Hospitals that treat strokes, aneurysms and children's hearts need to see a vessel from two directions during one injection of contrast. They need a fixed biplane angiography system: two powered C-arm X-ray units aimed at one point, a patient table, a group of monitors and radiation shielding for staff. One unit must move clear when a single view is enough. Staff must be able to draw the patient out after an emergency stop or a power cut.

The imaging parts are fixed. Each plane has a 36 kg tube, a 14 kg collimator and a 15 kg detector with a 300 x 400 mm field. There are eight 19-inch monitors of 7 kg with VESA 100 mounts. The equipment room supplies 48 V at up to 100 A per plane, and battery-backed 24 V. Surfaces are wiped with disinfectant daily and must shed spilt fluids.

We are a medical equipment maker with machining, sheet-metal, welding and assembly shops. Our suppliers cover moulding, forging, casting, extrusion, plastics forming, printing, electronics and motion components.

| Target | Value |
|---|---|
| Volume | 200 systems a year |
| Factory cost without imaging parts and monitors | €120,000 |
| Finished ceiling height | 2900 mm |
| Installed mass | up to 2300 kg |
| Patient | 250 kg |
| Frontal plane: rotation / tilt | ±115° / ±40° |
| Frontal rotational scan | 40°/s |
| Lateral plane: beam | vertical to 15° past horizontal |
| Lateral plane: angulation | ±45° |
| Lateral plane parked | 2300 mm from the working point |
| Detector travel along the beam | 250 mm |
| Table: lift / lengthwise travel | 280 / 1100 mm |
| Hand force to slide the tabletop | 50 N |
| Gaps against crushing (ISO 13854) | fingers 25 mm, toes 50 mm |
| Safety | IEC 60601-1, IEC 60601-2-43 |

The designer's answer:

**Two arcs round one point**

The room gives me 2900 mm, and both beams must cross at one isocentre. I put it 1060 mm above the floor. The tabletop runs from 775 to 1100 mm, so a patient can be centred on it.

The first choice is what stands and what hangs. The lateral plane has to travel 2300 mm. On the floor that means rails underfoot, where fluids collect. So it hangs from a carriage on two ceiling rails. Hanging the frontal plane as well would free the floor, but its column would reach down 1735 mm from the rails instead of up 1060 mm. With the same section and end load it would bend (1735/1060)³ = 4.4 times as far. The frontal plane therefore stands on the floor at the head end.

Both Cs are centred on the isocentre. The floor C has radii of 925 and 1010 mm. Its detector lift reaches about 1105 mm up the beam, so the ceiling C starts at 1290 mm and passes over it. A ceiling C carried on round to the tube would strike the floor, since its outer radius of 1375 mm exceeds 1060. I end it 44° short of the tube and carry the tube on a straight arm. The back of that arm lies 1007 mm from the isocentre, which leaves 50 mm for toes below the screw heads.

**Making a curved track at 200 a year**

Each C is a hollow 6063-T6 extrusion, bent before ageing. The floor section has about 7,400 mm² of metal over a 2.45 m arc, or 49 kg. Its centre of mass lies 0.73 m off the orbit axis, which costs 49 × 9.81 × 0.73 = 350 N m. The same section in steel would take about 1015 N m, all that the drive gives.

Bending leaves the grooves about 1 mm out of true, and machining a groove that long is expensive. Instead, spring-steel raceways are pressed against a gauge ring and bedded in 1.2 mm of filled epoxy. Eight combined rollers on eccentric studs guide each C. The same roller serves every ceiling carriage, 40 in all, which helps the cost aim.

The rollers sit in A356 cheeks. Sand casting suits a few hundred a year and puts metal only where it works: 30 mm pads under rollers and screws, and a web of 18 mm on the floor plane and 10 mm on the ceiling plane. The pads and the flat back are faced by milling.

A curved gear rack would be another special part. Two steel-cord toothed belts lie along each C's back and serve as racks. A pulley on each side climbs them, with two idlers wrapping the belt round it.

**What each axis needs**

- *Floor rotation.* With the detector forward, tube and collimator outweigh it by 34.7 kg m, or 340 N m. With the C tilted about 43°, its own weight raises this to about 510 N m. The motor gives 150 N m × 96/18, less 3% loss: 775 N m. At 45°/s that is about 610 W from 750 W.
- *Floor orbit.* That 340 N m and the C's 350 N m act nearly at right angles, so they add to about 510 N m. The drive gives 33 N m × 1014/32, less loss: 1010 N m. The rest is for brackets, slide, covers and friction.
- *Ceiling orbit.* Tube and C partly balance, leaving about 400 N m before the tube arm and brackets. The drive gives 1375 N m.
- *Swivel and angulation.* Their axes are vertical, so only inertia and friction count. Taking all of an estimated 665 kg at 1.2 m, reaching 8°/s in half a second needs about 270 N m. The shared drive gives 560 N m.
- *Carriage.* An estimated 570 kg reaching 150 mm/s in half a second needs 170 N plus rolling drag. The belt gives 760 N.
- *Detector lift.* Less than 50 kg moves, so under 500 N. The 16 x 10 screw gives 1500 N.
- *Table lift.* Even lifting the whole table, (250 + 450) × 9.81 = 6,870 N. The 25 x 5 screw gives 7,800 N.

The stand's structure follows from the same loads. With its whole mass 1.2 m out, the swivel sees 7.8 kN m. Six M16 anchors on a 580 mm circle then take 4 × 7.8/(6 × 0.58) = 9 kN at most, which the site's concrete must hold. The column is welded S355 plate, with a 20 mm front and 10 mm gussets. Its bearing seat is milled after welding, because welding would pull it out of true.

The frontal swivel and the lateral angulation use the same slewing ring, motor and pinion. Floor rotation and table turn share a crossed-roller bearing. Both detector slides use one bed casting, one screw size and one set of rails. These repeats are my main answer to the cost aim.

**A table that floats but does not tip**

With the top floated right out, the patient's weight lies 1.525 m from the post. The lift blocks are 131 mm apart on two rails, so each takes 2450 × 1.525/0.131/2 = 14 kN, and I estimate 20 kN with the top's own weight. Size 25 roller blocks are rated at 57 kN static. Milled seats carry this load past the guide screws.

The top floats on ball guides with spring-applied brakes. Two tapered bolts lock the turn every 5°. They wedge against opposite flanks of their seats, which removes the play. One bolt then takes the load each way and holds 8 kN × 0.18 m = 1440 N m. Float brakes and bolts release through their own battery-backed outputs, so a stop or power cut does not trap the patient. The carbon-fibre top has no metal crossing it where the beam can reach.

**Skins, hoses and people**

Injection tools for covers this large would not pay back at 200 systems. Most covers are vacuum-formed ABS with 3 mm walls and 3° of draft, several of them parted round a neck or column. The small elbow cap is sintered PA12, which needs no tool.

The floor stand's motors total 1780 W, or 37 A before losses, inside the 100 A supply. Inside the stand the harness hangs in a free loop, and 2 m of it shares the ±130° twist at 65° a metre. The tube's cables run inside the hollow C. The detector's two leads roll in a small chain and pass through a lip-sealed slot.

The detector fronts and collimator covers float on switching mounts. They yield only along the beam, so capacitive foils inside the collimator and tube covers watch for sideways approach. Monitors and shield hang on bought spring-balanced arms. The monitor arm carries 130 kg. The screens take 56 kg and the frame's post, two bars and head plate about 46 kg, which leaves 28 kg. I estimate that hoop, handle, clamps, covers and leads need about 15 kg of that.

**Building and reaching it**

The floor plane goes up first, from its levelled floor plate: swivel, column, bearing and yoke. One cheek goes on, the C is offered up, and the second cheek closes it in. Tube and detector brackets sit on peel shims and the tube can shift 3 mm, so both beams are aligned on a phantom without machining. The ceiling plane follows, from its rails down, then the table, the monitors and the shield. The carriage cover's halves slide off along the rails with every hose in place, and a hatch opens below the electrics.

**Check against the brief**

The model doesn't yet include the change that the toe gap requires before release: its isocentre is still 1060 mm above the floor, and its hanger is still in its old place.

- Volume: the processes suit 200 a year.
- Cost: not costed; the parts list has to be priced against the €120,000 before release. Shared drives and bearings, bedded raceways and formed covers serve it.
- Ceiling: met at 2900 mm.
- Mass: met on an estimate of 2000 kg, to be weighed.
- Patient: the lift screw and blocks carry 250 kg by calculation; the top, floats, post and anchors are to be load-tested.
- Frontal plane: ±130° rotation and 45°/53° tilt, met only with the lateral plane run back. With both planes in use the ranges are smaller. How far the two reach together must be worked out before release, and the maker asked whether that is enough.
- Scan: rated at 45°/s, to be tested under full load. A slow test run comes first.
- Lateral plane: vertical to 30° past horizontal, with ±55° angulation, met only where it stands clear of the frontal plane. With both in use these ranges are smaller too, and stay open with the frontal ones.
- Parking: met, about 2600 mm.
- Detector travel: met, 300 and 340 mm.
- Table lift: met, 325 mm.
- Lengthwise travel: met, at least about 1145 mm in line with the stand, where the floor C stops the top. The full 1250 mm needs the lateral plane run back, and the table turned or the stand swung aside. With the pedestal 1240 mm from the isocentre, the C would stop the top after roughly 800 mm, and its curve about 55 mm sooner with the top at its lowest. The pedestal therefore stands 400 mm farther away, at 1640 mm, which frees 800 − 55 + 400 = 1145 mm. That takes 400 mm more room at the foot end and lengthens the overhang at the beam, where the hand force has to be tested; the added travel draws the head clear of the beam but brings no more of the legs under it.
- Hand force: to be tested.
- Finger gaps: drawn at 25 mm behind the detectors and at the floor orbit's ends; every closing gap is to be measured.
- Toe gap: missed at the frontal tube and on the frontal C's back, where the belt clamps pass 34 mm above the floor. The tube's tray reaches 1012 mm from the isocentre and the screw heads on it 1015 mm, leaving 45 mm with the beam upright and under 40 mm when the tray's edge turns down. Raising the isocentre would push the hanger into the carriage, only 8 mm above it. Two proximity sensors in the tray guard the tube's gap instead. Nothing guards the clamps, so before release the isocentre must rise by 20 mm after all, which lifts them to 34 + 20 = 54 mm, and the hanger's top must sit 20 mm closer to the isocentre to stay clear of the carriage. The hanger's hoses and glands, and the stand's panel, whose motor window would run under the interface board, then have to be laid out afresh, and the gaps under the clamps and the tray's edge measured: turned a few degrees, the C brings its clamps about 2 mm lower.
- Supply: met by the sum above, and the lateral plane and table together have only 1230 + 400 = 1630 W of motors; peaks of twice that also stay under 100 A.
- Release after a stop or power cut: provided, to be tested.
- Shielding: a pane of 0.5 mm Pb hangs from the ceiling and a skirt from the table; the scattered dose where staff stand is to be measured.
- Cleaning and IEC standards: to be tested. Keeping planes and table apart rests on the controller, with the guards as backup. Where the ceiling tube arm is under 120 mm from the floor, it runs at a third of its speed.

design.py (build123d, millimetres) builds the pieces and their assembly, and ends with product, the parts list, where each made piece names the folder of its shop programs. Its other words: bodies: what moves as one, the first standing still; joins: how the copies of a body hold; joints: a tree, each at 0 in the pose drawn; stops: copies that meet at the end of a range; couples: gears, screws, belts and cables; cables: drawn only; order: each copy with the way it comes from, and how far; show: about six seconds of the product at work; stands: false if it is held, hung or bolted down; mounted: what a wall, door or bench holds; slings: cloth or cord fast to two bodies; bends: pressed aside as the other moves; carries: the load of its use; yearly: how many are made in a year; spec: the ratings, loads, sizes and flows of such a product; drives: what moves each axis; tools: tool points with their payload. Part 1 of 7:

FILE: design.py
"""Biplane angiography system: floor C-arm (plane A), ceiling C-arm (plane B), table, monitors and shield."""

import math
from collections import defaultdict, namedtuple
from contextlib import contextmanager, nullcontext
from functools import cache

from build123d import *


# ---------------------------------------------------------------- Sizes
# +y runs along the table toward the head, +x to the patient's left. Each C has a frame of its own,
# with the isocentre as origin and Z across the C.
ISO = 1060
CEILING = 2900
WALL, DRAFT, SEAM = 3, 3, 0.1  # vacuum-formed covers; a rim stands back by the seam
PARTING = 0.5  # half the gap between the halves of a parted cover
BAND = 1.5  # folded aluminium covers
CAST_WEB, CAST_RIB, CAST_BLEND, CAST_DRAFT = 10, 9, 3, 2
LEAD_IN, RUN_OUT = 0.5, 1.5
PLAY, GLUE_LINE, ADHESIVE_FILM = 0.05, 0.15, 0.2
DOWEL, DOWEL_LENGTH = 8, 32
MAGNET = 8  # thread and length
SHIM, RACEWAY_BED = 1.5, 1.2  # peel shims, and the resin under a C's raceways, as they are on true pieces
TOE_ROOM, FINGER_ROOM = 50, 25  # ISO 13854
FIT = 0.02  # a spigot's radius under its bore's
PILOT, PILOT_PLAY = 3, 0.2  # depth of the recess that centres a bearing ring, and its play on the diameter
RELIEF, RELIEF_LAP = 1.5, 2  # a ring's seat stands back so far from the other ring, and ends so far short of it

# Gears: module, teeth, face width
Gear = namedtuple("Gear", "module teeth face")
SLEW_GEAR, SLEW_PINION = Gear(5, 99, 44.5), Gear(5, 17, 40)
ROTATION_GEAR, ROTATION_PINION = Gear(3, 96, 28), Gear(3, 18, 31)
DETECTOR_GEAR, DETECTOR_PINION = Gear(1.5, 84, 10), Gear(1.5, 18, 11)
BACKLASH = 0.04  # of the module, off each gear's teeth

# Bearings: bore, parting of the rings, outside, width, step between the rings, bolt circles and their holes
Bearing = namedtuple("Bearing", "bore race outside width step inner_pcd outer_pcd inner_holes outer_holes")
SLEW = Bearing(342, 414, 505, 44.5, 11.5, 368, 455, 24, 20)
BIG_BEARING = Bearing(160, 228, 295, 35, 0, 184, 270, 12, 12)  # RU228, whose rings are flush
SMALL_BEARING = Bearing(55, 85, 120, 15, 0, 65, 105, 8, 8)  # RU85, whose rings are flush

# Gearmotors: flange, its thickness, screw square, gearbox, pilot, its length, shaft, its reach, motor, its length
Motor = namedtuple("Motor", "flange foot screws box pilot neck shaft reach motor length")
SLEW_MOTOR = Motor(120, 10, 100, 80, 60, 22, 25, 75, 60, 120)
ROTATION_MOTOR = Motor(140, 12, 116, 100, 44, 39, 25, 85, 80, 150)
TRAVEL_MOTOR = Motor(96, 8, 78, 60, 45, 22, 20, 58, 54, 110)
DETECTOR_MOTOR = Motor(48, 4, 38, 36, 18, 13, 8, 41, 32, 60)
ORBIT_BOX, ORBIT_FOOT, ORBIT_MOTOR, ORBIT_SHAFT = 66, 39, (60, 140), 20
KEYS = {8: (2, 1.0), 12: (4, 1.8), 20: (6, 2.8), 25: (8, 3.3)}  # DIN 6885: shaft: width, depth in the hub
PINION_HUB, PINION_HUBS = 12, {SLEW_PINION: 56, ROTATION_PINION: 44, DETECTOR_PINION: 20}  # length, diameters

# Tracks: combined rollers between steel raceways, and toothed belts
ROLLER, ROLLER_WIDTH, ROLLER_STUD = 35, 18, 16
GROOVE_DEPTH, RACEWAY = 22, 2
ROLLER_ROOM = 1  # on a roller's idle side: each runs on one raceway only
GROOVE = ROLLER + ROLLER_ROOM + 2 * (RACEWAY + RACEWAY_BED + PLAY)
ROLLER_SIDES = (1, -1, -1, 1)  # in each pair the eccentrics set one roller against the outer raceway and one against the inner
CHEEK_GAP, CHEEK = 5, 30
BELT_WIDTH, BELT, BELT_AT = 25, 4, 60
PULLEY_R, TRAVEL_PULLEY_R, PULLEY_WIDTH = 32, 51, 28
IDLER_R, IDLER_COLLAR, IDLER_PLATE, IDLER_DROP = 30, 3, 10, 3.5
BELT_PITCH, BELT_TOOTH, BELT_RAMP = 5, (3, 2.1), 30  # HTD 5M: a tooth's width and height
JAW_TEETH, JAW_HEEL, JAW_HEIGHT, BELT_CLAMP, BELT_CLAMP_SCREWS = 8, 16, 8, 5, 8
JAW_NOSE = JAW_HEEL + JAW_TEETH * BELT_PITCH
JAW_FROM_END = {"orbit": 48, "travel": 20}
SWITCH_LANE, SWITCH_REACH, OVERRUN = -30, 8, 0.4  # a C's magnets lie so many degrees past its range
WIPER, WIPER_SCREW, WIPER_ANGLES = (46, 32), 8, (-30.2, 8.3)
BRIDGE, BRIDGE_WIDTH, YOKE = 25, 90, 40
SIDE_COVER, SIDE_EDGE = 52, 18
END_PLATE, WEB, WEB_AT = 15, 20, 36
END_OUT, WEB_FACE = SHIM + END_PLATE, WEB_AT + WEB / 2
MOUTH_EDGE = (5, 43, 20, 25)  # a housing's safety edges: tip and band's lip over the C's back, lap behind the lip, depth
BELT_TUNNEL = (29, 20)  # lets a belt's clamp pass

# The two Cs: radii, width, ends of the arc, angles of the rollers and of the drive, the cheeks' web, the raceway on the groove's floor.
# Only the floor C is turned on its side, so only its axial rollers carry weight.
Arc = namedtuple("Arc", "inner outer width start end rollers drive web liner")
C_A = Arc(925, 1010, 240, -79, 66, (-28.5, -25, 1, 4.5), -20, 18, RACEWAY)
C_B = Arc(1290, 1375, 150, 44, 193.5, (79, 81.5, 98.5, 101), 93, CAST_WEB, 0)
LINER_WIDTH = 14
C_WALL = 8

# Floor stand
PIVOT = (400, 1130)
FLOOR_PLATE_R, FLOOR_PLATE = 340, 20
HEAVY_PLATE, CABLE_BORE = 25, 120
SWIVEL_ARM_Z = FLOOR_PLATE + SLEW.width + SLEW.step - PILOT
SWIVEL_MOTOR_ANGLE = 143
HUB_R, BASE_RIM, HUB_TOP = 320, 23, 120
TIER_TOPS = (168, 312)
TIER_PLAN = [(-130, 1170, 70), (290, 1170, 50), (290, 1500, 50), (-130, 1500, 110)]
COLUMN_FRONT, COLUMN_BACK, COLUMN_HALF, COLUMN_PLATE = 1200, 1420, 100, 20
COLUMN_FOOT_Z = SWIVEL_ARM_Z + HEAVY_PLATE
GUSSET, GUSSET_AT, GUSSET_TOP = 10, 80, 1180
STAND_HALF, STAND_TOP, STAND_SEAM, STAND_FRONT, STAND_BACK = 200, 1280, 1325, 1122, 1545
STAND_HOSE = (-85, 1400)
STAND_PANEL, GLAND_PLATE, STAND_GLAND_Z = 5, 5, 1262
GUSSET_WINDOWS, GUSSET_WINDOW = (330, 600), 170
HARNESS, HARNESS_Y, HARNESS_HALF, HARNESS_FOOT, HARNESS_CLAMP_Z, HARNESS_BEND = 50, 1320, 148, 400, 1000, 72  # its loop in the stand
YOKE_A_BACK, YOKE_A_HALF = 1105, 150
WHEEL_HEIGHT = COLUMN_FRONT + PILOT - BIG_BEARING.width - YOKE_A_BACK
WHEEL_BOSS, WHEEL_SPIGOT = 220, 140
HOUSING_A_BACK = [(940, -597, 30), (1032, -535, 120), (1118, -292, 200), (1118, 180, 24)]

# Ceiling stand
CARRIAGE_AT, ANGULATION_POSE = 540, -5
RAIL_WIDTH, RAIL_HEIGHT, RAIL_PAD, RAIL_WALL, RAIL_ROOF = 80, 90, 15, 8, 16
RAIL_PAD_SCREWS = 62  # each side of the rail; countersunk M10 into the ceiling's channel nuts, so that the carriages pass under them
RAIL_Z = CEILING - RAIL_PAD - RAIL_HEIGHT
RAIL_ROLLER = 59  # above the rail's underside
RAIL_GAUGE, RAIL_START, RAIL_LENGTH = 1030, -1150, 4250
CROSS_RAIL_LENGTH, END_CAP = 3600, 10
RAIL_BUFFER, CARRIAGE_BUFFER, TRACK_BUFFER, FLOAT_BUFFER = (20, 60), (20, 110), (20, 8), (25, 30)  # diameter, length
DECK_Z = RAIL_Z - 4  # top of every carriage plate
BOGIE_LENGTH, BOGIE_HEIGHT, BOGIE_ROLLERS = 80, 85, 20
CARRIAGE_BOGIES, TRAVEL_MOTOR_AT = (-640, 330), -150
CARRIAGE_OVERRUN = 10  # from a limit switch's magnet to the buffer; the controller stops 5 before the magnet
CARRIAGE_HALF, CARRIAGE_FRONT, CARRIAGE_BACK, CARRIAGE_RIM, CARRIAGE_FLOOR = 600, -800, 460, 2880, 2680
HUB_PLATE, NECK, NECK_PCD, NECK_SPIGOT = 15, 150, 115, 80
HUB_PLATE_Z = DECK_Z - HEAVY_PLATE + PILOT - SLEW.width - SLEW.step - HUB_PLATE
YOKE_B_TOP, YOKE_B_HALF = 1540, 160
HANGER_HALF, HANGER_SHOULDER, HANGER_TOP = 455, 1560, 1612

# Detector slide, in its own frame: X from the beam toward the C, Y along the beam from the bed's nose
SLIDE_NOSE = {"A": 595, "B": 615}  # from the isocentre
SLIDE_POSE = {"A": -20, "B": 0}
SLIDE_STROKE, SLIDE_OVERRUN = {"A": 300, "B": 340}, 2  # so far past its stroke the nut meets its buffer
DETECTOR_POSE = {"A": 90, "B": 0}
SLIDE_BACK, SLIDE_PLATE, SLIDE_HALF, SLIDE_END = 184, 15, 56, 486
SLIDE_HEAD_Y, SLIDE_RAILS, SLIDE_BLOCKS = 18, 48, (40, 112)
BED_FACE, BED_LENGTH, BED_HALF, BED_HEIGHT, BED_SCREWS = 232, 492, 82, 30, (265, 335, 405)
CARRIER_FLANGE, CARRIER_FOOT, CARRIER_Z, CARRIER_LENGTH = 10, 8, (56, 74, 80), 118  # across: the foot's edge and the neck's two faces
SCREW_AXIS, NUT_BRACKET_Y, NUT_BRACKET, SLIDE_MOTOR_Y, SLIDE_MOTOR_OUT = 272, 392, 20, 440, 64
SCREW_FOOT, SCREW_FOOT_SCREWS, FOOT_BUSH, FOOT_GAP = (6, 22), 33, (10, 14), 0.5
NUT_FLANGE, NUT_BODY, NUT_LENGTH, SAFETY_NUT = 10, 26, 38, 12
SLOT_LANE, WAIST, KEYHOLE, SLOT_SEAL = -14, 9, (45, 115), (14, 9)
SLIDE_SEAM, SLIDE_COVER_HALF, LIFT_NOSE, SLIDE_SHEET_Y = 224, 85, -8, (40, 200, 360)
DETECTOR_LENGTH, DETECTOR_WIDTH = 490, 390
DETECTOR_BACK, BUMPER, BUMPER_PROUD = LIFT_NOSE - FINGER_ROOM, 20, 10  # drawn right back, the detector leaves room for fingers under the lift cover
BUMPER_BACK, DETECTOR_FRONT, SLIDE_COVER_NOSE = DETECTOR_BACK - 54, 58.5, DETECTOR_BACK + 6
GUARD_TRAVEL, GUARD_MOUNT = 8, DETECTOR_FRONT - WALL  # a guard trips after 1, and a lift at full speed stands 5 later
LEAD_GUIDE, LEAD_LANES, LOOP_R, LOOP_Y, LEAD_POST_Y = 24, (303, 310), 30, 230, 255

# Profile rails: rail width and height, block width and length, height over all, block's screw pattern and screw
Guide = namedtuple("Guide", "rail high block long overall across along screw")
GUIDE_15, GUIDE_25 = Guide(15, 15, 47, 58, 24, 38, 30, 5), Guide(23, 22, 70, 84, 36, 57, 45, 8)
GUIDE_25_LONG, GUIDE_25_ROLLER = GUIDE_25._replace(long=105), GUIDE_25._replace(high=23, long=96)
BLOCK_FACE = SLIDE_BACK + GUIDE_15.overall

# Tube end, in its own frame: X along the tube toward the C, Z toward the isocentre, origin on the focus
FOCUS = {"A": 750, "B": 770}
TUBE_R, TUBE_AXIS, TUBE_ENDS, TUBE_FOOT, TUBE_PORT = 90, -50, (-250, 150), -150, 64
SADDLE_PLATE, SADDLE_HALF, TUBE_SLOP = 15, (135, 120), 3  # the tube's feet can be moved so far on their screws
SADDLE_TOP = TUBE_FOOT - SHIM
TUBE_COVER_TOP, TUBE_COVER_HALF = 60, 195
COLLIMATOR_COVER = (330, 280, 220 - GUARD_TRAVEL)

# Table
TABLE_Y, TABLE_TOP = -1640, 915  # so far from the isocentre, the top has 1145 of travel before it meets the floor C
TABLE_LOW, TABLE_HIGH, CROSS_FLOAT, LONG_FLOAT = 775, 1100, 175, (-125, 1125)
TOP_THICK, TOP_HALF, TOP_FOOT, TOP_SHOULDER, TOP_HEAD, HEAD_HALF = 45, 225, -1360, 850, 1455, 120  # from the pedestal's axis
MATTRESS, MATTRESS_STEP, HEAD_SUPPORT_Y = 52, -105, 1230
BEAM_WIDTH, BEAM_HEIGHT, BEAM_OUT, BEAM_FOOT, BEAM_HEAD = 60, 80, 290, -1380, 380
BEAM_Z = TABLE_TOP - BEAM_HEIGHT
CROSS_BARS, STOP_LANES = (-1300, -680, -40), (-40, 40)  # no metal crosses the top where the beam can reach it
TABLE_PLATE, TABLE_SADDLE = 20, 25
SADDLE_Z = BEAM_Z - GUIDE_25.overall - TABLE_SADDLE
TABLE_HEAD_Z = SADDLE_Z - GUIDE_25.overall - TABLE_PLATE
LONG_RAILS, LONG_BLOCKS, CROSS_RAILS, CROSS_BLOCKS = 260, 185, 185, 100
FLOAT_STOP, CROSS_STOP_Y, RAIL_PITCH = (60, 30), -128, 60
SADDLE_HOSE, HEAD_WAY = (60, -325), (0, 130)
TURN_RANGE, TURN_STEP, LOCK_R, LOCK_SPREAD, LOCK_STROKE = 120, 5, 180, 20, 14
LOCK_BOLT, LOCK_SEAT, LOCK_TAPER, LOCK_DEPTH = 12, 11, 1 / 5, 10  # the bolt's shank, the mouth of its seats, their taper and its depth
TURN_SCALE, TURN_READER = (1.5, 10, 14), (32, 18, 22)  # thickness, height and level over the floor plate; width, depth and height
TABLE_BORE, STOP_PIN, STOP_PIN_R = 80, 20, 61
TABLE_FOOT_Z = FLOOR_PLATE - PILOT + BIG_BEARING.width + RELIEF
POST, POST_WALL, POST_TOP = 200, 8, 630
POST_WAY = (55, 205)
LEG, LEG_FOOT, LIFT_BLOCKS, LIFT_SCREW_Y, LIFT_BRIDGE_Z = 20, 218, (265, 396), -162, 378
RAIL_SEAT, RAIL_SEAT_FLOOR, BLOCK_SEAT = (50, 12), 7, 4
LIFT_SCREW, LIFT_SWITCH = 389, (-70, 520)
PEDESTAL_HALF, PEDESTAL_TOP = (165, 235), 572
PEDESTAL_HOSE, LEAD_INLETS = (-85, 240), [(-124 + 19 * k, 130) for k in range(6)]
BELLOWS_HALF, BELLOWS_FOOT, BELLOWS_SKIRT, BELLOWS_FOLD = (195, 270), 420, 330, 22
SIDE_RAIL, SIDE_RAIL_OUT, SIDE_RAIL_Z, SIDE_RAIL_LENGTH = (10, 25), 20, 858, 1640  # 25 x 10 accessory rail
FOOT_RAIL_Z, FOOT_RAIL_LENGTH, FOOT_POSTS, DRIP_POLE_X = 1045, 500, 150, 205
CLAMP_DEPTH, CLAMP_HEIGHT, CLAMP_LENGTH, CLAMP_LIP, KNOB_STUD = 30, 50, 50, 5, 22
HAND_SWITCH_Y, SKIRT_CLAMPS, SKIRT_HANGERS, SKIRT_OUT = -1208, (-330, 290), (-370, 20, 410), 19

# Monitors and shield
MONITOR, MONITOR_PITCH = (403, 333, 60), (404, 335)  # 19 inch, VESA 100
MONITOR_FACE, MONITOR_MIDDLE = -160, 1725  # from the wrist's axis, and above the floor
MONITOR_CARRIAGE, MONITOR_WRIST = (300, -2045), (1360, -1120)
MONITOR_GAUGE, MONITOR_RAIL_START, MONITOR_BOGIES = 470, -1690, 320
HOOP, HOOP_HALF, HOOP_TOP, HANDLE, HANDLE_Z = 32, 835, 2335, 25, 1288
HANDLE_LENGTH = 2 * HOOP_HALF + 150
MONITOR_POST, MONITOR_POST_X, MONITOR_HEAD_Z = 80, 100, 2215
MONITOR_LEADS = -92  # from a monitor's middle to its sockets
SHIELD_CARRIAGE, SHIELD_GAUGE, SHIELD_RAIL_START, SHIELD_BOGIES = (-1480, -1430), 250, -2010, 150
SHIELD_COLUMN, SHIELD_HUB_Z = 55, 2245
SHIELD_EXTENSION, SHIELD_HEADINGS, SHIELD_REACH = 750, (93, 199), 760
SHIELD_ROD, SHIELD_ROD_TOP, SHIELD_GRIP_Z, SHIELD_BALL_Z, SHIELD_BALL_OUT = 18, 1610, 1215, 988, 72

WHITE, PAINT, GREY, DARK, BLACK = "#eeede8 plastic", "#e9e8e2 paint", "#8d9096 plastic", "#3c3e43 plastic", "#17181a plastic"
RUBBER = "black rubber"
CREAM, STEEL_PAINT, ZINC, ALUMINIUM, STAINLESS = "#cfcdba paint", "#b9bcbd paint", "zinc steel", "aluminium", "stainless steel"
STEEL, S355, GEAR_STEEL, INOX = "mild steel S235", "structural steel S355", "alloy steel 42CrMo4", "stainless steel 304"
AL_PLATE, AL_PROFILE, AL_SHEET, AL_CAST = "aluminium 6061-T6", "aluminium 6063-T6", "aluminium 5052-H32", "aluminium A356"

# ---------------------------------------------------------------- Sketches and features that many pieces share
PITCH = {3: 0.5, 4: 0.7, 5: 0.8, 6: 1, 8: 1.25, 10: 1.5, 12: 1.75, 16: 2}
CLEARANCE = {3: 3.4, 4: 4.5, 5: 5.5, 6: 6.6, 8: 9, 10: 11, 12: 13.5, 16: 17.5}
HEAD = {3: 5.5, 4: 7, 5: 8.5, 6: 10, 8: 13, 10: 16, 12: 18}
LENGTHS = (5, 6, 8, 10, 12, 16, 20, 25, 30, 35, 40, 45, 50, 55, 60, 65, 70, 80, 90, 100, 110, 120)
UP, DOWN, FLIP = (0, 0, 1), (0, 0, -1), Rot(180, 0, 0)
BASED = (Align.CENTER, Align.CENTER, Align.MIN)

Fixing = namedtuple("Fixing", "kind place d depth")  # a hole that runs along -Z of its place
TAPPED = ("tap", "tap through")
PIECES, MAKERS, FIXINGS = {}, {}, defaultdict(dict)


def frame(origin=(0, 0, 0), x=(1, 0, 0), z=(0, 0, 1)):
    return Location(Plane(origin, x_dir=x, z_dir=z))


def polar(r, angle, *more):
    return (r * math.cos(math.radians(angle)), r * math.sin(math.radians(angle)), *more)


def circle_of(pcd, count, start=0):
    return [polar(pcd / 2, start + 360 * k / count) for k in range(count)]


def grid(xs, ys):
    return [(x, y) for x in xs for y in ys]


def both(size):
    return (-size, size)


def oblong(x0, x1, y0, y1, r=0):
    return [(x0, y0, r), (x1, y0, r), (x1, y1, r), (x0, y1, r)]


def symmetric(half):
    """Corners of an outline that is the same on both sides of X, from those on one side."""
    return [*half, *((c[0], -c[1], *c[2:]) for c in reversed(half))]


def along(r, a0, a1, corner):
    """Three corners that follow a circle about the origin, with a short straight for the round at each end."""
    spare = math.copysign(math.degrees(1.6 * corner / r), a1 - a0)
    ends = r / math.cos(math.radians(spare))
    return [polar(ends, a0, corner), polar(r / math.cos(math.radians((a1 - a0) / 2 - spare)), (a0 + a1) / 2, r), polar(ends, a1, corner)]


def rounded_path(corners, closed=False):
    """Lines and arcs through corners (point, radius)."""
    count, edges, bends = len(corners), [], []
    for k, (point, r) in enumerate(corners):
        if r <= 0 or (not closed and k in (0, count - 1)):
            bends.append((point, None, point))
            continue
        back, on = (corners[k - 1][0] - point).normalized(), (corners[(k + 1) % count][0] - point).normalized()
        half = math.radians(back.get_angle(on)) / 2
        bends.append((point + back * (r / math.tan(half)), point + (back + on).normalized() * (r / math.sin(half) - r), point + on * (r / math.tan(half))))
    for k, (start, middle, end) in enumerate(bends):
        if middle is not None:
            edges.append(Edge.make_three_point_arc(start, middle, end))
        if closed or k < count - 1:
            following = bends[(k + 1) % count][0]
            if (following - end).dot(corners[(k + 1) % count][0] - corners[k][0]) < -1e-6:
                raise ValueError(f"the rounds after corner {k} overlap")
            if (following - end).length > 1e-6:
                edges.append(Edge.make_line(end, following))
    return Wire(edges)


def outline(corners, inset=0, least=0):
    """A face through corners (x, y, radius), moved in by inset; least is the smallest outside radius."""
    if sum(a[0] * b[1] - a[1] * b[0] for a, b in zip(corners, [*corners[1:], corners[0]])) < 0:
        corners = corners[::-1]
    points, moved = [Vector(c[0], c[1]) for c in corners], []
    for k, corner in enumerate(corners):
        come, go = (points[k] - points[k - 1]).normalized(), (points[(k + 1) % len(points)] - points[k]).normalized()
        inward = Vector(-come.Y - go.Y, come.X + go.X) / (1 + come.dot(go))
        r = corner[2] if len(corner) > 2 else 0
        moved.append((points[k] + inward * inset, max(r, least) - inset if come.cross(go).Z > 0 else r and r + inset))
    return Face(rounded_path(moved, closed=True))


def disc(d, at=(0, 0)):
    return Face(Wire.make_circle(d / 2, Plane((*at, 0))))


def noted(part, **recipe):
    """Keeps the sizes that a shape was built from with it, for its tooling."""
    part.recipe = recipe
    return part


def plate(shape, thickness, *windows):
    """A flat piece on z = 0; shape and windows are faces."""
    with BuildPart() as part:
        extrude(shape, thickness, dir=UP)
        for window in windows:
            extrude(window, thickness, dir=UP, mode=Mode.SUBTRACT)
    return part.part


def block(x0, x1, y0, y1, z0, z1, r=0):
    return Solid.extrude(Pos(0, 0, z0) * outline(oblong(x0, x1, y0, y1, r)), (0, 0, z1 - z0))


def rod(d, length, start=(0, 0, 0), way=UP):
    return Solid.make_cylinder(d / 2, length, Plane(start, z_dir=way))


def turned(profile):
    """A round piece about Z through (radius, z, chamfer)."""
    points, cut = [Vector(p[0], 0, p[1]) for p in profile], []
    for k, p in enumerate(profile):
        neighbours = (points[k - 1], points[(k + 1) % len(points)]) if len(p) > 2 else ()
        cut += [points[k] + (n - points[k]).normalized() * p[2] for n in neighbours] or [points[k]]
    with BuildPart() as part:
        revolve(Face(Wire.make_polygon(cut)), Axis.Z)
    return noted(part.part, profile=[(p.X, p.Z) for p in cut])


def bent(corners, d, wall=0):
    """Rod or tube through (x, y, z, bend radius)."""
    path = rounded_path([(Vector(*c[:3]), c[3] if len(c) > 3 else 0) for c in corners])
    with BuildPart() as part:
        with BuildSketch(Plane(corners[0][:3], z_dir=Vector(*corners[1][:3]) - Vector(*corners[0][:3]))):
            Circle(d / 2)
            if wall:
                Circle(d / 2 - wall, mode=Mode.SUBTRACT)
        sweep(path=path)
    return noted(part.part, corners=corners, d=d, wall=wall)


def folded(corners, width, thickness=BAND):
    """A strip whose outer face runs anticlockwise through (x, y, radius), centred on z = 0."""
    points, inner = [Vector(c[0], c[1]) for c in corners], []
    for k, c in enumerate(corners):
        come = (points[max(k, 1)] - points[max(k, 1) - 1]).normalized()
        go = (points[k + 1] - points[k]).normalized() if k < len(points) - 1 else come
        spot = points[k] + Vector(-come.Y - go.Y, come.X + go.X) / (1 + come.dot(go)) * thickness
        inner.append((spot.X, spot.Y, c[2] - math.copysign(thickness, come.cross(go).Z) if len(c) > 2 else 0))
    with BuildPart() as part:
        extrude(outline([*corners, *inner[::-1]]), width / 2, dir=UP, both=True)
    return noted(part.part, corners=corners, width=width, thickness=thickness)


def dome(plan, roof, edge, inset=0, below=0, draft=DRAFT):
    """A drafted body over plan with a round edge; roof is its height, or its side view as (x, z, radius)."""
    sloped = not isinstance(roof, (int, float))
    high, lean = max(c[1] for c in roof) if sloped else roof, math.tan(math.radians(draft))
    sections = [Pos(0, 0, z) * outline(plan, inset * math.hypot(1, lean) + z * lean, edge + high * lean + 2) for z in (-below, high - inset + sloped)]
    with BuildPart() as body:
        loft(sections, ruled=True)
        if sloped:
            side = Plane.XZ * outline([(roof[0][0], -high), *roof, (roof[-1][0], -high)], inset)
            extrude(side, 2000, both=True, mode=Mode.INTERSECT)
        tops = [e for f in body.faces() if f.normal_at().Z > 0.2 for e in f.edges()]
        fillet([e for e in tops if sum(e.is_same(other) for other in tops) == 1], edge - inset)
    return body.part


def shell(plan, roof, edge, keep=None, notches=(), windows=(), hand=1):
    """A vacuum-formed cover, open at z = 0. keep: the x and y between which it is left;
    notches: (face, height) cut from the rim; windows: faces cut right through; hand -1 is the mirror image."""
    if hand < 0:
        plan, keep = [(c[0], -c[1], *c[2:]) for c in plan], keep and (*keep[:2], -keep[3], -keep[2])
        notches, windows = [(f.mirror(Plane.XZ), h) for f, h in notches], [f.mirror(Plane.XZ) for f in windows]
    outside, room = dome(plan, roof, edge), dome(plan, roof, edge, WALL, below=1)
    with BuildPart() as part:
        add(outside)
        add(room, mode=Mode.SUBTRACT)
        add(block(*(keep or (*both(2000), *both(2000))), SEAM, 500), mode=Mode.INTERSECT)
        for face, height in (*notches, *((w, 500) for w in windows)):
            extrude(Pos(0, 0, -1) * face, height + 1, dir=UP, mode=Mode.SUBTRACT)
    return noted(part.part, plan=plan, roof=roof, edge=edge, notches=notches, windows=windows)


def casting(plan, height, pads, ribs, windows=(), hand=1, web=CAST_WEB, stock=0):
    """A sand casting: a web over plan, pads (x0, y0, x1, y1, width) to the full height, and lower ribs (x0, y0, x1, y1)."""
    def ridge(x0, y0, x1, y1, width, top):
        run = math.hypot(x1 - x0, y1 - y0) / 2 + width / 2
        with BuildPart() as one:
            extrude(Pos(0, 0, 1) * outline(oblong(-run, run, *both(width / 2), width / 2 - 0.5)), top - 1, taper=CAST_DRAFT)
            add(block(*both(run + CAST_BLEND), *both(width / 2 + CAST_BLEND), 1, web, width / 2 + CAST_BLEND - 0.5))
            fillet(one.faces().filter_by(Axis.Z).sort_by(Axis.Z)[1].inner_wires()[0].edges(), CAST_BLEND)
        return Pos((x0 + x1) / 2, hand * (y0 + y1) / 2) * Rot(0, 0, hand * math.degrees(math.atan2(y1 - y0, x1 - x0))) * one.part

    lean = math.tan(math.radians(CAST_DRAFT))
    with BuildPart() as part:
        extrude(Pos(0, 0, -stock) * outline([(c[0], hand * c[1], *c[2:]) for c in plan], -stock * lean), web + stock, taper=CAST_DRAFT)
        for one in (*((*pad, height + stock) for pad in pads), *((*rib, CAST_RIB + 1, height - 6) for rib in ribs)):
            add(ridge(*one))
        for window in windows if not stock else ():
            extrude(window, height, dir=UP, mode=Mode.SUBTRACT)
    return noted(part.part, plan=plan, height=height, pads=pads, ribs=ribs, windows=windows, hand=hand, web=web)


def pitch_radius(gear):
    return gear.module * gear.teeth / 2


def centres(wheel, pinion):
    return pitch_radius(wheel) + pitch_radius(pinion)


def tooth_gaps(gear):
    """The face between a gear's involute teeth and a circle just outside them; one tooth points along X."""
    pitch, pressure = pitch_radius(gear), math.radians(20)
    base, root, tip = pitch * math.cos(pressure), pitch - 1.25 * gear.module, pitch + 1.05 * gear.module

    def half(r):
        roll = math.acos(min(base / r, 1))
        return math.degrees((math.pi / 2 - BACKLASH) / gear.teeth + math.tan(pressure) - pressure - math.tan(roll) + roll)

    blend, step, edges = 0.45 * gear.module, 360 / gear.teeth, []  # the root's blend is the one that the hob leaves
    low = max(base, root + blend)
    flank, foot, knee = (low, (low + tip) / 2, tip), *(step / 2 - math.degrees(gap * gear.module / root) for gap in (0.2, 0.4))
    for middle in (k * step for k in range(gear.teeth)):
        for side in (-1, 1):
            edges.append(Edge.make_three_point_arc(*(polar(r, middle + side * half(r)) for r in flank)))
            if low > root + blend:
                edges.append(Edge.make_line(*(polar(r, middle + side * half(low)) for r in (root + blend, low))))
            edges.append(Edge.make_three_point_arc(*(polar(r, middle + side * a) for r, a in ((root + blend, half(root + blend)), (root + blend / 4, knee), (root, foot)))))
        edges.append(Edge.make_line(*(polar(tip, middle + a) for a in both(half(tip)))))
        edges.append(Edge.make_three_point_arc(*(polar(root, middle + a) for a in (foot, step / 2, step - foot))))
    return Face(Wire.make_circle(tip + 1), [Wire(edges)])


def keyed(d, length, z=0, play=0):
    """A shaft with its key, or with play the bore and keyway that take it."""
    width, depth = KEYS[d]
    less = 0 if play else FIT
    return rod(d - less, length, (0, 0, z)).fuse(block(0, d / 2 + depth - 10 * less, *both((width - less) / 2), z, z + length))


def fixing_tool(hole):
    """What a drill, tap or boring head takes out for one hole."""
    r, depth = hole.d / 2, hole.depth
    if hole.kind == "tap":
        core, drilled = r - PITCH[hole.d] / 2, depth + 2 * PITCH[hole.d]
        side = [(r, 0), (r, -depth), (core, -depth), (core, -drilled), (0, -drilled - 0.6 * core)]
    elif hole.kind == "blind":
        side = [(r, 0), (r, -depth), (0, -depth - 0.6 * r)]
    elif hole.kind in ("counterbore", "relief"):
        side = [(r, 0), (r, -depth), (0, -depth)]
    elif hole.kind == "recess":
        side = [(r + LEAD_IN, 0), (r, -LEAD_IN), (r, -depth), (0, -depth)]
    elif hole.kind == "countersunk":
        mouth = countersink(hole.d) / 2
        side = [(mouth, 0), (r, r - mouth), (r, -depth - RUN_OUT), (0, -depth - RUN_OUT)]
    elif hole.kind == "taper":
        foot = r - LOCK_TAPER * LOCK_DEPTH / 2
        side = [(r, 0), (foot, -LOCK_DEPTH), (foot, -depth - RUN_OUT), (0, -depth - RUN_OUT)]
    elif hole.kind == "seat":
        side = [(r + LEAD_IN, 0), (r, -LEAD_IN), (r, -depth - RUN_OUT), (0, -depth - RUN_OUT)]
    else:
        side = [(r, 0), (r, -depth - RUN_OUT), (0, -depth - RUN_OUT)]
    section = [(0, 0, LEAD_IN), (side[0][0], 0, LEAD_IN), *((x, 0, z) for x, z in side[side[0][0] == side[1][0]:])]
    return hole.place * Solid.revolve(Face(Wire.make_polygon(section)), 360, Axis.Z)


def countersink(clearance):
    return round(2.24 * next(d for d in CLEARANCE if CLEARANCE[d] == clearance) + 0.2, 1)


def piece(name, **words):
    """Lists a piece. Its function draws the body; the holes for its fixings come from the layout, so that both sides of a joint agree."""
    def listed(body):
        @cache
        def make():
            blank, holes = make.blank(), [fixing_tool(hole) for hole in FIXINGS[name].values()]
            with BuildPart() as part:
                add(blank)
                if holes:
                    add(holes, mode=Mode.SUBTRACT)
            return part.part

        make.blank, make.name = cache(body), name
        PIECES[name], MAKERS[name] = words, make
        return make

    return listed


def made(name, material, finish, **words):
    return piece(name, folder=name.lower().replace(" ", "_").replace("-", "_"), material=material, finish=finish, **words)


def bought(name, what, kg, finish, material="steel", **words):
    return piece(name, bought=what, grams=round(kg * 1000), finish=finish, material=material, **words)


# ---------------------------------------------------------------- Standard parts
def screw(standard, d, length):
    """ISO 4762 cap, ISO 7380 button, ISO 10642 countersunk or ISO 4026 set screw, with its hexagon socket."""
    name = f"{dict(ISO4762='Cap', ISO7380='Button', ISO10642='Countersunk', ISO4026='Set')[standard]} screw M{d}x{length}"

    def make_screw():
        r, tip = d / 2, min(0.6, 0.12 * d)
        head = {"ISO4762": [(r, 0), (HEAD[d] / 2, 0), (HEAD[d] / 2, 0.9 * d), (HEAD[d] / 2 - 0.1 * d, d), (0, d)],
                "ISO7380": [(r, 0), (0.95 * d, 0), (0.86 * d, 0.22 * d), (0.38 * d, 0.55 * d), (0, 0.55 * d)],
                "ISO10642": [(r, -0.62 * d), (1.12 * d, 0), (0, 0)], "ISO4026": [(r, 0), (0, 0)]}[standard]
        with BuildPart() as part:
            add(turned([(0, -length), (r - tip, -length), (r, tip - length), *head]))
            with BuildSketch(Plane.XY.offset(head[-1][1])):
                RegularPolygon((0.4 if standard == "ISO4762" else 0.26) * d, 6, major_radius=False)
            extrude(amount=-0.4 * d, mode=Mode.SUBTRACT)
        return part.part

    if name not in PIECES:
        piece(name, bought=f"{standard} M{d}x{length}")(make_screw)
    return name


def spacer(d, length):
    """Hexagon spacer with a stud below z = 0 and a tapped hole on top."""
    name, deep = f"Spacer M{d}x{length:g}", min(length - 1, 2.4 * d)

    def make_spacer():
        with BuildPart() as part:
            with BuildSketch():
                RegularPolygon(d, 6, major_radius=False)
            extrude(amount=length)
            add(rod(d, 1.6 * d, way=DOWN))
            add(rod(d, deep, (0, 0, length), DOWN), mode=Mode.SUBTRACT)
        return part.part

    if name not in PIECES:
        threads = [{"male": True, "d": d, "pitch": PITCH[d], "from": [0, 0, 0], "to": [0, 0, -1.6 * d]},
                   {"male": False, "d": d, "pitch": PITCH[d], "from": [0, 0, length], "to": [0, 0, length - deep]}]
        bought(name, f"hexagon spacer M{d}, male and female, cut to {length:g}", length * d * d * 2.7e-5, ZINC, threads=threads)(make_spacer)
    return name


def grommet(hole, bore, deep):
    """A rubber sleeve with its collar on z = 0 and a barb at its inner end; the large ones are the hoses' cuffs."""
    name, r, large = f"Grommet {hole:g}x{bore:g}", hole / 2, hole > 50

    def make_grommet():
        collar, high = (r + 4, 8) if large else (r + 3, 2)
        return turned([(bore / 2, -deep), (r - 0.5, -deep), (r + 0.4, 1 - deep), (r + 0.2, 2 - deep), (r + 0.2, 0), (collar, 0), (collar, high, 1), (bore / 2, high)])

    if name not in PIECES:
        bought(name, f"barbed rubber grommet, hole {hole:g}, bore {bore:g}", hole * hole * 6e-6, "#d8d7d2 rubber" if large else RUBBER, "EPDM rubber")(make_grommet)
    return name


def stud(d, length):
    return [{"male": True, "d": d, "pitch": PITCH[d], "from": [0, 0, 0], "to": [0, 0, -length]}]


@bought("Magnet", "screw-in actuator magnet M8 x 8 in a slotted brass sleeve", 0.003, "brass", "brass", threads=stud(MAGNET, MAGNET))
def make_magnet():
    with BuildPart() as part:
        add(turned([(0, -MAGNET), (MAGNET / 2, -MAGNET, 0.6), (MAGNET / 2, 0), (0, 0)]))
        add(block(*both(MAGNET), -0.6, 0.6, -1.2, 0), mode=Mode.SUBTRACT)
    return part.part


@bought("Earth tag", "crimp ring terminal M5", 0.002, "brass", "brass")
def make_earth_tag():
    return plate(outline(symmetric([(-6, 6, 5.9), (6, 6, 3), (10, 3), (22, 3)])), 1)


def hexagon_nut(d, flats, height):
    corner = 0.58 * flats
    with BuildPart() as part:
        with BuildSketch():
            RegularPolygon(flats / 2, 6, major_radius=False)
            Circle(d / 2, mode=Mode.SUBTRACT)
        extrude(amount=height)
        add(turned([(0, 0), (0.48 * flats, 0), (corner, flats / 16), (corner, height - flats / 16), (0.48 * flats, height), (0, height)]), mode=Mode.INTERSECT)
    return part.part


@piece("Roller nut", bought="ISO4035 M16x1.5")
def make_roller_nut():
    return hexagon_nut(ROLLER_STUD, 24, 8)


@piece("Panel nut", bought="ISO4035 M12")
def make_panel_nut():
    return hexagon_nut(12, 18, 6)


@piece("Dowel", bought=f"ISO2338 {DOWEL}x{DOWEL_LENGTH}")
def make_dowel():
    return turned([(0, 0), (DOWEL / 2, 0, 0.8), (DOWEL / 2, DOWEL_LENGTH, 0.8), (0, DOWEL_LENGTH)])


def peel_shim(d, outside):
    return plate(disc(outside), SHIM, disc(CLEARANCE[d]))


@bought("End shim", "laminated peel shim 11 x 22 x 1.5, layers of 0.05", 0.003, STAINLESS)
def make_end_shim():
    return peel_shim(10, 22)


@bought("Foot shim", "laminated peel shim 9 x 20 x 1.5, layers of 0.05", 0.003, STAINLESS)
def make_foot_shim():
    return peel_shim(8, 20)


@bought("Foot washer", "large washer 8.4 x 24 x 2", 0.006, ZINC)
def make_foot_washer():
    return plate(disc(24), 2, disc(8.4))


# ---------------------------------------------------------------- Bought bearings, drives and guides
def bearing_ring(size, outer):
    inside, outside, z = (size.race / 2 + PLAY, size.outside / 2, 0) if outer else (size.bore / 2, size.race / 2, size.step)
    return turned([(inside, z, LEAD_IN), (outside, z, LEAD_IN), (outside, z + size.width, LEAD_IN), (inside, z + size.width, LEAD_IN)])


SLEW_RING = "sealed four-point slewing bearing 342 x 505 x 56, 99 teeth of module 5"
BIG_RING = "sealed crossed-roller bearing 160 x 295 x 35"
SMALL_RING = "sealed crossed-roller bearing 55 x 120 x 15"


@bought("Slewing ring outer", SLEW_RING, 17, "blackened steel")
def make_slewing_ring_outer():
    with BuildPart() as part:
        add(bearing_ring(SLEW, True))
        extrude(tooth_gaps(SLEW_GEAR), SLEW_GEAR.face, dir=UP, mode=Mode.SUBTRACT)
    return part.part


@bought("Slewing ring inner", SLEW_RING, 14, "blackened steel")
def make_slewing_ring_inner():
    return bearing_ring(SLEW, False)


@bought("Main bearing outer", BIG_RING, 6.4, "steel")
def make_main_bearing_outer():
    return bearing_ring(BIG_BEARING, True)


@bought("Main bearing inner", BIG_RING, 5, "steel")
def make_main_bearing_inner():
    return bearing_ring(BIG_BEARING, False)


@bought("Detector bearing outer", SMALL_RING, 0.6, "steel")
def make_detector_bearing_outer():
    return bearing_ring(SMALL_BEARING, True)


@bought("Detector bearing inner", SMALL_RING, 0.4, "steel")
def make_detector_bearing_inner():
    return bearing_ring(SMALL_BEARING, False)


def servo(size, length):
    """A servo motor along Z: frame, brake and encoder cap, and its socket on +X."""
    with BuildPart() as part:
        add(block(*both(size / 2), *both(size / 2), 0, 0.8 * length, size / 7))
        add(rod(0.85 * size, 0.2 * length, (0, 0, 0.8 * length)))
        add(rod(size / 3, size / 2 + 8, (0, 0, 0.65 * length), (1, 0, 0)))
    return part.part


def gearmotor(size, right_angle):
    """The case: flange face on z = 0, shaft along +Z; a right-angle motor points along +X."""
    back = -size.foot - size.box
    motor = servo(size.motor, size.length)
    with BuildPart() as part:
        add(block(*both(size.flange / 2), *both(size.flange / 2), -size.foot, 0, size.flange / 12))
        add(turned([(0, 0), (size.pilot / 2 - FIT, 0), (size.pilot / 2 - FIT, size.neck, LEAD_IN), (0, size.neck)]))
        if right_angle:
            add(block(*both(size.box / 2), *both(size.box / 2), -size.box, 0, size.box / 8))
            add(frame((size.box / 2, 0, -size.box / 2 - 2), (0, 1, 0), (1, 0, 0)) * motor)
        else:
            add(rod(size.box, size.box, (0, 0, back)))
            add(Pos(0, 0, back) * FLIP * motor)
        add(rod(size.shaft + 2 * PLAY, size.neck + size.box / 2, (0, 0, size.neck), DOWN), mode=Mode.SUBTRACT)
    return part.part


def motor_shaft(size):
    with BuildPart() as part:
        add(rod(size.shaft - FIT, size.neck + size.box / 2 + 2, (0, 0, PLAY - size.box / 2)))
        add(keyed(size.shaft, size.reach - size.neck - 2, size.neck + 2))
    return part.part


SLEW_DRIVE = "right-angle servo gearmotor 48 V 400 W, 160:1, 100 N m, with brake and multi-turn encoder"
ROTATION_DRIVE = "planetary servo gearmotor 48 V 750 W, 70:1, 150 N m, with brake and multi-turn encoder"
TRAVEL_DRIVE = "right-angle servo gearmotor 48 V 200 W, 80:1, 40 N m, with brake and multi-turn encoder"
DETECTOR_DRIVE = "planetary servo gearmotor 48 V 30 W, 150:1, 4 N m, with brake and encoder"
ORBIT_DRIVE = "right-angle servo gearmotor 48 V 400 W, 30:1, 33 N m, through shaft, with brake and multi-turn encoder"
SLIDE_DRIVE = "offset servo gearmotor 48 V 200 W, 5:1, 2.8 N m, hollow shaft on thrust bearings, with brake and multi-turn encoder"
LIFT_DRIVE = "right-angle servo gearmotor 48 V 400 W, 6:1, 6.9 N m, hollow shaft on thrust bearings, with brake and multi-turn encoder"


@bought("Slewing gearmotor", SLEW_DRIVE, 6.5, DARK)
def make_slewing_gearmotor():
    return gearmotor(SLEW_MOTOR, True)


@bought("Slewing shaft", SLEW_DRIVE, 0.5, "steel")
def make_slewing_shaft():
    return motor_shaft(SLEW_MOTOR)


@bought("Rotation gearmotor", ROTATION_DRIVE, 11, DARK)
def make_rotation_gearmotor():
    return gearmotor(ROTATION_MOTOR, False)


@bought("Rotation shaft", ROTATION_DRIVE, 0.6, "steel")
def make_rotation_shaft():
    return motor_shaft(ROTATION_MOTOR)


@bought("Travel gearmotor", TRAVEL_DRIVE, 3.4, DARK)
def make_travel_gearmotor():
    return gearmotor(TRAVEL_MOTOR, True)


@bought("Travel shaft", TRAVEL_DRIVE, 0.25, "steel")
def make_travel_shaft():
    return motor_shaft(TRAVEL_MOTOR)


@bought("Detector gearmotor", DETECTOR_DRIVE, 0.5, DARK)
def make_detector_gearmotor():
    return gearmotor(DETECTOR_MOTOR, False)


@bought("Detector shaft", DETECTOR_DRIVE, 0.03, "steel")
def make_detector_shaft():
    return motor_shaft(DETECTOR_MOTOR)


@bought("Orbit gearmotor", ORBIT_DRIVE, 4.8, DARK)
def make_orbit_gearmotor():
    """Shaft along Z, foot on +X, motor along +Y."""
    half, motor = ORBIT_BOX / 2, servo(*ORBIT_MOTOR)
    with BuildPart() as part:
        add(block(-ORBIT_MOTOR[0] / 2, ORBIT_FOOT, -half, half, -half, half, 4))
        add(frame((0, half, 0), (0, 0, 1), (0, 1, 0)) * motor)
        Cylinder(ORBIT_SHAFT / 2 + PLAY, ORBIT_BOX, mode=Mode.SUBTRACT)
    return part.part


@bought("Orbit shaft", ORBIT_DRIVE, 0.4, "steel")
def make_orbit_shaft():
    with BuildPart() as part:
        Cylinder((ORBIT_SHAFT - FIT) / 2, 2 * BELT_AT)
        for side in (-1, 1):
            add(rod(ORBIT_SHAFT + 8, BELT_AT - (PULLEY_WIDTH + ORBIT_BOX) / 2 - PLAY, (0, 0, side * (ORBIT_BOX / 2 + PLAY)), (0, 0, side)))
            add(keyed(ORBIT_SHAFT, PULLEY_WIDTH, side * BELT_AT - PULLEY_WIDTH / 2))
    return part.part


def hollow_shaft(outside, bore, length, floor=0):
    with BuildPart() as part:
        add(rod(outside, length))
        add(keyed(bore, length, floor, play=True), mode=Mode.SUBTRACT)
    return part.part


SLIDE_BOX, SLIDE_SHAFT, SLIDE_SOCKET = 44, 45, (SLIDE_MOTOR_OUT + 27, -71.5)


@bought("Slide gearmotor", SLIDE_DRIVE, 1.9, DARK)
def make_slide_gearmotor():
    """Screw along -Z from the gearbox, ears on the bed at -X, motor beside the screw, with a swivelling socket."""
    foot, motor, (x, z) = BED_FACE + BED_HEIGHT - SCREW_AXIS, servo(40, 110), SLIDE_SOCKET
    with BuildPart() as part:
        add(block(-20, SLIDE_MOTOR_OUT + 22, -22, 22, 0, SLIDE_BOX, 6))
        add(block(foot, foot + 8, -72, 72, 4, 40))
        add(Pos(SLIDE_MOTOR_OUT, 0, 0) * FLIP * motor)
        add(block(x - 8, x + 8, -8, 8, z - 10, z + 10, 2))
        add(rod(26 + 2 * PLAY, SLIDE_BOX), mode=Mode.SUBTRACT)
    return part.part


@bought("Slide hollow shaft", SLIDE_DRIVE, 0.13, "steel")
def make_slide_hollow_shaft():
    return hollow_shaft(26, 12, SLIDE_SHAFT)


@bought("Lift gearmotor", LIFT_DRIVE, 5.5, DARK)
def make_lift_gearmotor():
    motor = servo(60, 112)
    with BuildPart() as part:
        add(block(-60, 60, -58, 58, 0, 12, 10))
        add(block(-40, 40, -40, 40, 0, 86, 10))
        add(frame((40, 0, 50), (0, 0, 1), (1, 0, 0)) * motor)
        add(rod(40 + 2 * PLAY, 50 + PLAY, (0, 0, 86), DOWN), mode=Mode.SUBTRACT)
    return part.part


@bought("Lift hollow shaft", LIFT_DRIVE, 0.6, "steel")
def make_lift_hollow_shaft():
    return hollow_shaft(40, 20, 68, 3)


def ball_screw(d, length, journal, seat):
    """The journal lies below z = 0."""
    with BuildPart() as part:
        add(turned([(0, 0), (d / 2, 0), (d / 2, length, 1), (0, length)]))
        add(keyed(journal, seat, -seat))
    return part.part


def ball_nut(d, outside, flange, length):
    """Flange on z = 0 to 10, with two flats."""
    with BuildPart() as part:
        Cylinder(flange / 2, 10, align=BASED)
        Box(flange, outside + 10, 10, align=BASED, mode=Mode.INTERSECT)
        Cylinder(outside / 2, length, align=BASED)
        Cylinder(d / 2 + PLAY, length, align=BASED, mode=Mode.SUBTRACT)
    return part.part


SLIDE_SCREW_SET, LOCK_NUT = "ball screw 16 x 10, 490 long, with flanged nut and safety nut", 8
SLIDE_SCREW, SLIDE_THREAD = SLIDE_MOTOR_Y - SCREW_FOOT[1] - FOOT_GAP, (2 - SLIDE_SHAFT, -SLIDE_SHAFT - LOCK_NUT - 1)


@bought("Slide ball screw", SLIDE_SCREW_SET, 0.7, "steel", threads=[{"male": True, "d": 12, "pitch": 1, "from": [0, 0, SLIDE_THREAD[0]], "to": [0, 0, SLIDE_THREAD[1]]}])
def make_slide_ball_screw():  # a keyed journal with a thread M12 x 1 for the gearmotor, and a plain one for the foot
    (neck, tip), toe, r = SLIDE_THREAD, SLIDE_MOTOR_Y - SCREW_FOOT[0], FOOT_BUSH[0] / 2 - PLAY
    with BuildPart() as part:
        add(ball_screw(16, SLIDE_SCREW, 12, -neck))
        add(turned([(0, tip), (6, tip, 0.6), (6, neck), (0, neck)]))
        add(turned([(0, SLIDE_SCREW), (r, SLIDE_SCREW), (r, toe, 1), (0, toe)]))
    return part.part


@bought("Slide ball nut", SLIDE_SCREW_SET, 0.24, "steel")
def make_slide_ball_nut():  # the safety nut's solid thread takes the load if the balls are lost
    with BuildPart() as part:
        add(ball_nut(16, NUT_BODY, 48, NUT_LENGTH))
        add(turned([(8 + PLAY, -SAFETY_NUT), (NUT_BODY / 2, -SAFETY_NUT, 1), (NUT_BODY / 2, 0), (8 + PLAY, 0)]))
    return part.part


@bought("Screw lock nut", "slotted lock nut M12 x 1 with a nylon insert", 0.015, "blackened steel", threads=[{"male": False, "d": 12, "pitch": 1, "from": [0, 0, 0], "to": [0, 0, LOCK_NUT]}])
def make_screw_lock_nut():
    with BuildPart() as part:
        add(turned([(6, 0), (11, 0, 0.5), (11, LOCK_NUT, 0.5), (6, LOCK_NUT)]))
        with PolarLocations(11, 4):
            Box(4, 3, LOCK_NUT, align=BASED, mode=Mode.SUBTRACT)
    return part.part

@bought("Foot bush", "sintered bronze bush 10 x 14 x 16", 0.008, "bronze", "bronze")
def make_foot_bush():
    (bore, outside), length = FOOT_BUSH, SCREW_FOOT[1] - SCREW_FOOT[0]
    return turned([(bore / 2, 0, 0.3), (outside / 2 + FIT, 0, 0.3), (outside / 2 + FIT, length, 0.3), (bore / 2, length, 0.3)])


def slide_buffer(plane):
    """Round the screw, on its foot."""
    return plate(disc(NUT_BODY), NUT_BRACKET_Y - NUT_FLANGE - SAFETY_NUT - SLIDE_STROKE[plane] - SLIDE_OVERRUN - SCREW_FOOT[1], disc(17))


@bought("Floor slide buffer", "rubber buffer sleeve 17 x 26 x 46", 0.017, RUBBER, "EPDM rubber")
def make_floor_slide_buffer():
    return slide_buffer("A")


@bought("Ceiling slide buffer", "rubber buffer sleeve 17 x 26 x 6", 0.002, RUBBER, "EPDM rubber")
def make_ceiling_slide_buffer():
    return slide_buffer("B")


@bought("Lift ball screw", "ball screw 25 x 5, 450 long, with flanged nut and safety nut", 1.8, "steel")
def make_lift_ball_screw():
    return ball_screw(25, LIFT_SCREW, 20, 64)


@bought("Lift ball nut", "ball screw 25 x 5, 450 long, with flanged nut and safety nut", 0.6, "steel")
def make_lift_ball_nut():
    return ball_nut(25, 40, 66, 55)


@bought("End washer", "large washer 10.5 x 30 x 2.5", 0.012, ZINC)
def make_end_washer():
    return plate(disc(30), 2.5)


def rail_section(size, play=0):
    w, h = size.rail / 2 + play, size.high + play
    half = [(w, 0), (w, 0.4 * h), (0.75 * w, 0.5 * h), (0.75 * w, 0.65 * h), (w, 0.75 * h), (w, h)]
    return Plane.YZ * outline([*half, *((-y, z) for y, z in half[::-1])], 0)


def guide_rail(size, length):
    """Along X, seat on z = 0."""
    with BuildPart() as part:
        extrude(rail_section(size), length / 2, both=True)
    return part.part


def guide_block(size, length=None):
    half = (length or size.long) / 2
    with BuildPart() as part:
        add(block(-half, half, *both(size.block / 2 - 9), 0.18 * size.overall, size.overall - 2))
        add(block(-0.76 * half, 0.76 * half, *both(size.block / 2), 0.5 * size.overall, size.overall, 2))
        extrude(rail_section(size, PLAY), half, both=True, mode=Mode.SUBTRACT)
    return part.part


SMALL_GUIDE = "profile rail guide size 15 with two flange blocks"
LIFT_GUIDE = "profile roller guide size 25 with two flange blocks, static rating 57 kN each"  # 20 kN on each with the heaviest patient floated right out
CROSS_GUIDE = "profile rail guide size 25, 655 long, with two long flange blocks, a position encoder and a spring-applied rail brake 24 V 2 W that holds 750 N"
LONG_GUIDE = "profile rail guide size 25, 1704 long, with two flange blocks, a position encoder and a spring-applied rail brake 24 V 2 W that holds 750 N"
LIFT_RAIL = POST_TOP - TABLE_FOOT_Z - TABLE_PLATE - 2.5
CROSS_RAIL = 2 * (CROSS_FLOAT + CROSS_BLOCKS) + GUIDE_25_LONG.long
LONG_RAIL = LONG_FLOAT[1] - LONG_FLOAT[0] + 2 * LONG_BLOCKS + GUIDE_25.long


@bought("Slide rail", SMALL_GUIDE, 0.68, "steel")
def make_slide_rail():
    return guide_rail(GUIDE_15, SLIDE_END - 10)


@bought("Slide block", SMALL_GUIDE, 0.2, "steel")
def make_slide_block():
    return guide_block(GUIDE_15)


@bought("Lift rail", LIFT_GUIDE, 1.7, "steel")
def make_lift_rail():
    return guide_rail(GUIDE_25_ROLLER, LIFT_RAIL)


@bought("Lift block", LIFT_GUIDE, 0.7, "steel")
def make_lift_block():
    return guide_block(GUIDE_25_ROLLER)


@bought("Cross float rail", CROSS_GUIDE, 2.1, "steel")
def make_cross_float_rail():
    return guide_rail(GUIDE_25, CROSS_RAIL)


@bought("Cross float block", CROSS_GUIDE, 0.8, "steel")
def make_cross_float_block():
    return guide_block(GUIDE_25_LONG)


@bought("Cross float brake", CROSS_GUIDE, 0.6, DARK)
def make_cross_float_brake():
    return guide_block(GUIDE_25, 50)


@bought("Long float rail", LONG_GUIDE, 5.4, "steel")
def make_long_float_rail():
    return guide_rail(GUIDE_25, LONG_RAIL)


@bought("Long float block", LONG_GUIDE, 0.6, "steel")
def make_long_float_block():
    return guide_block(GUIDE_25)


@bought("Long float brake", LONG_GUIDE, 0.6, DARK)
def make_long_float_brake():
    return guide_block(GUIDE_25, 50)


@bought("Track roller", "adjustable combined track roller 35 x 18 with axial roller, on an eccentric stud M16 x 1.5", 0.2, "steel",
        threads=[{"male": True, "d": ROLLER_STUD, "pitch": 1.5, "from": [0, 0, CHEEK - 3], "to": [0, 0, CHEEK + 10]}])
def make_track_roller():
    """Its collar bears on z = 0, the stud points to +Z, and the axial roller's axis lies along X."""
    face = -CHEEK_GAP - 2 - ROLLER_WIDTH
    with BuildPart() as part:
        add(turned([(0, face), (ROLLER / 2, face, 1), (ROLLER / 2, face + ROLLER_WIDTH, 1), (12, face + ROLLER_WIDTH), (12, 0),
                    (ROLLER_STUD / 2, 0), (ROLLER_STUD / 2, CHEEK + 10, 1), (0, CHEEK + 10)]))
        add(rod(16, 10, (-5, 0, 8 + PLAY - CHEEK_GAP - GROOVE_DEPTH), (1, 0, 0)))
        with BuildSketch(Plane.XY.offset(CHEEK + 10)):
            RegularPolygon(3, 6, major_radius=False)
        extrude(amount=-5, mode=Mode.SUBTRACT)
    return part.part


# Omega drives. Each belt is one length, clamped at both ends with its teeth toward the C or the rail, so that it serves as a rack.
ORBIT_SET = "belt rack set: HTD 5M steel-cord belts 25 wide, with flanged 40-tooth pulleys"
TRAVEL_SET = "belt rack set: HTD 5M steel-cord belt 25 wide, with a flanged 64-tooth pulley"


JAW_GROOVES = [JAW_HEEL + (k + 0.5) * BELT_PITCH for k in range(JAW_TEETH)]
JAW_FLOOR = JAW_HEIGHT - BELT
JAW_LAND = JAW_FLOOR + BELT_TOOTH[1]


def toothed_line(half):
    """Corners, along X, of the teeth that lie in a jaw."""
    return [corner for x in JAW_GROOVES for corner in ((x - half, JAW_LAND), (x - half, JAW_FLOOR, half - 0.01), (x + half, JAW_FLOOR, half - 0.01), (x + half, JAW_LAND))]


def belt_end(foot):
    """In its jaw's frame: the teeth, and the ramp down to the two corners where the strip begins."""
    side = [(JAW_HEEL + 0.5, JAW_LAND), *toothed_line(BELT_TOOTH[0] / 2 - PLAY), (JAW_NOSE + 1, JAW_LAND), (JAW_NOSE + 1, JAW_FLOOR), *foot, (JAW_NOSE + 1, JAW_HEIGHT), (JAW_HEEL + 0.5, JAW_HEIGHT)]
    return Solid.extrude(Pos(0, -BELT_WIDTH / 2) * (Plane.XZ * outline(side)), (0, BELT_WIDTH, 0))


def orbit_jaws(c):
    """On the C's back at both ends: Z radial, X along the belt."""
    inset = math.degrees(JAW_FROM_END["orbit"] / c.outer)
    return [frame(polar(c.outer, a, 0), polar(way, a + 90, 0), polar(1, a, 0)) for a, way in ((c.start + inset, 1), (c.end - inset, -1))]


TRAVEL_JAWS = [Rot(0, 0, turn) * Pos(JAW_FROM_END["travel"] - RAIL_LENGTH / 2, 0) for turn in (0, 180)]


def orbit_belt(c):
    inset, ramp = (math.degrees(length / c.outer) for length in (JAW_FROM_END["orbit"], JAW_NOSE + BELT_RAMP))
    foot = [(x, z - c.outer) for x, z in (polar(r, 90 - ramp) for r in (c.outer, c.outer + BELT))]
    with BuildPart() as part:
        section = Plane.XZ * outline(oblong(c.outer, c.outer + BELT, *both(BELT_WIDTH / 2)))
        revolve(Rot(0, 0, c.start + inset + ramp) * section, Axis.Z, c.end - c.start - 2 * (inset + ramp))
        add([jaw * belt_end(foot) for jaw in orbit_jaws(c)])
    return part.part


def pulley(r):
    rim, flange = r + BELT - 1.5, (PULLEY_WIDTH - BELT_WIDTH) / 2 - 0.2
    with BuildPart() as part:
        add(turned([(0, 0), (rim, 0), (rim, flange), (r - PLAY, flange), (r - PLAY, PULLEY_WIDTH - flange), (rim, PULLEY_WIDTH - flange), (rim, PULLEY_WIDTH), (0, PULLEY_WIDTH)]))
        add(keyed(ORBIT_SHAFT, PULLEY_WIDTH, play=True), mode=Mode.SUBTRACT)
    return part.part


def idler_spots(r, drop):
    """About a pulley of radius r, with X away from the belt."""
    return grid([-drop], both(math.sqrt((r + BELT + IDLER_R) ** 2 - drop ** 2)))


def belt_loop(r, drop):
    (x, y), section = idler_spots(r, drop)[1], (*both(BELT_WIDTH / 2),)
    wrap = math.degrees(math.atan2(y, x))
    with BuildPart() as part:
        revolve(Rot(0, 0, -wrap) * (Plane.XZ * outline(oblong(r, r + BELT, *section))), Axis.Z, 2 * wrap)
        for side in (-1, 1):
            start = Pos(x, side * y) * Rot(0, 0, side * (wrap - 180)) * (Plane.XZ * outline(oblong(IDLER_R, IDLER_R + BELT, *section)))
            revolve(start, Axis((x, side * y, 0), (0, 0, -side)), wrap - 30)
    return part.part


@bought("Orbit belt loop", ORBIT_SET, 0.02, BLACK, "TPU")
def make_orbit_belt_loop():
    return belt_loop(PULLEY_R, IDLER_DROP)


@bought("Travel belt loop", TRAVEL_SET, 0.03, BLACK, "TPU")
def make_travel_belt_loop():
    return belt_loop(TRAVEL_PULLEY_R, TRAVEL_PULLEY_R - IDLER_R)


@bought("Idler", "flat belt idler 60 x 28 on ball bearings, with a stud M10 and an eccentric that tensions the belt", 0.25, ALUMINIUM, threads=stud(10, IDLER_PLATE))
def make_idler():
    r, top = IDLER_R - PLAY, IDLER_COLLAR + PULLEY_WIDTH
    with BuildPart() as part:
        add(turned([(0, -IDLER_PLATE), (5, -IDLER_PLATE, 0.6), (5, 0), (11, 0), (11, IDLER_COLLAR), (r, IDLER_COLLAR, 1), (r, top, 1), (0, top)]))
        with BuildSketch(Plane.XY.offset(top)):
            RegularPolygon(4, 6, major_radius=False)
        extrude(amount=-6, mode=Mode.SUBTRACT)
    return part.part


@bought("Floor belt", ORBIT_SET, 0.3, BLACK, "TPU")
def make_floor_belt():
    return orbit_belt(C_A)
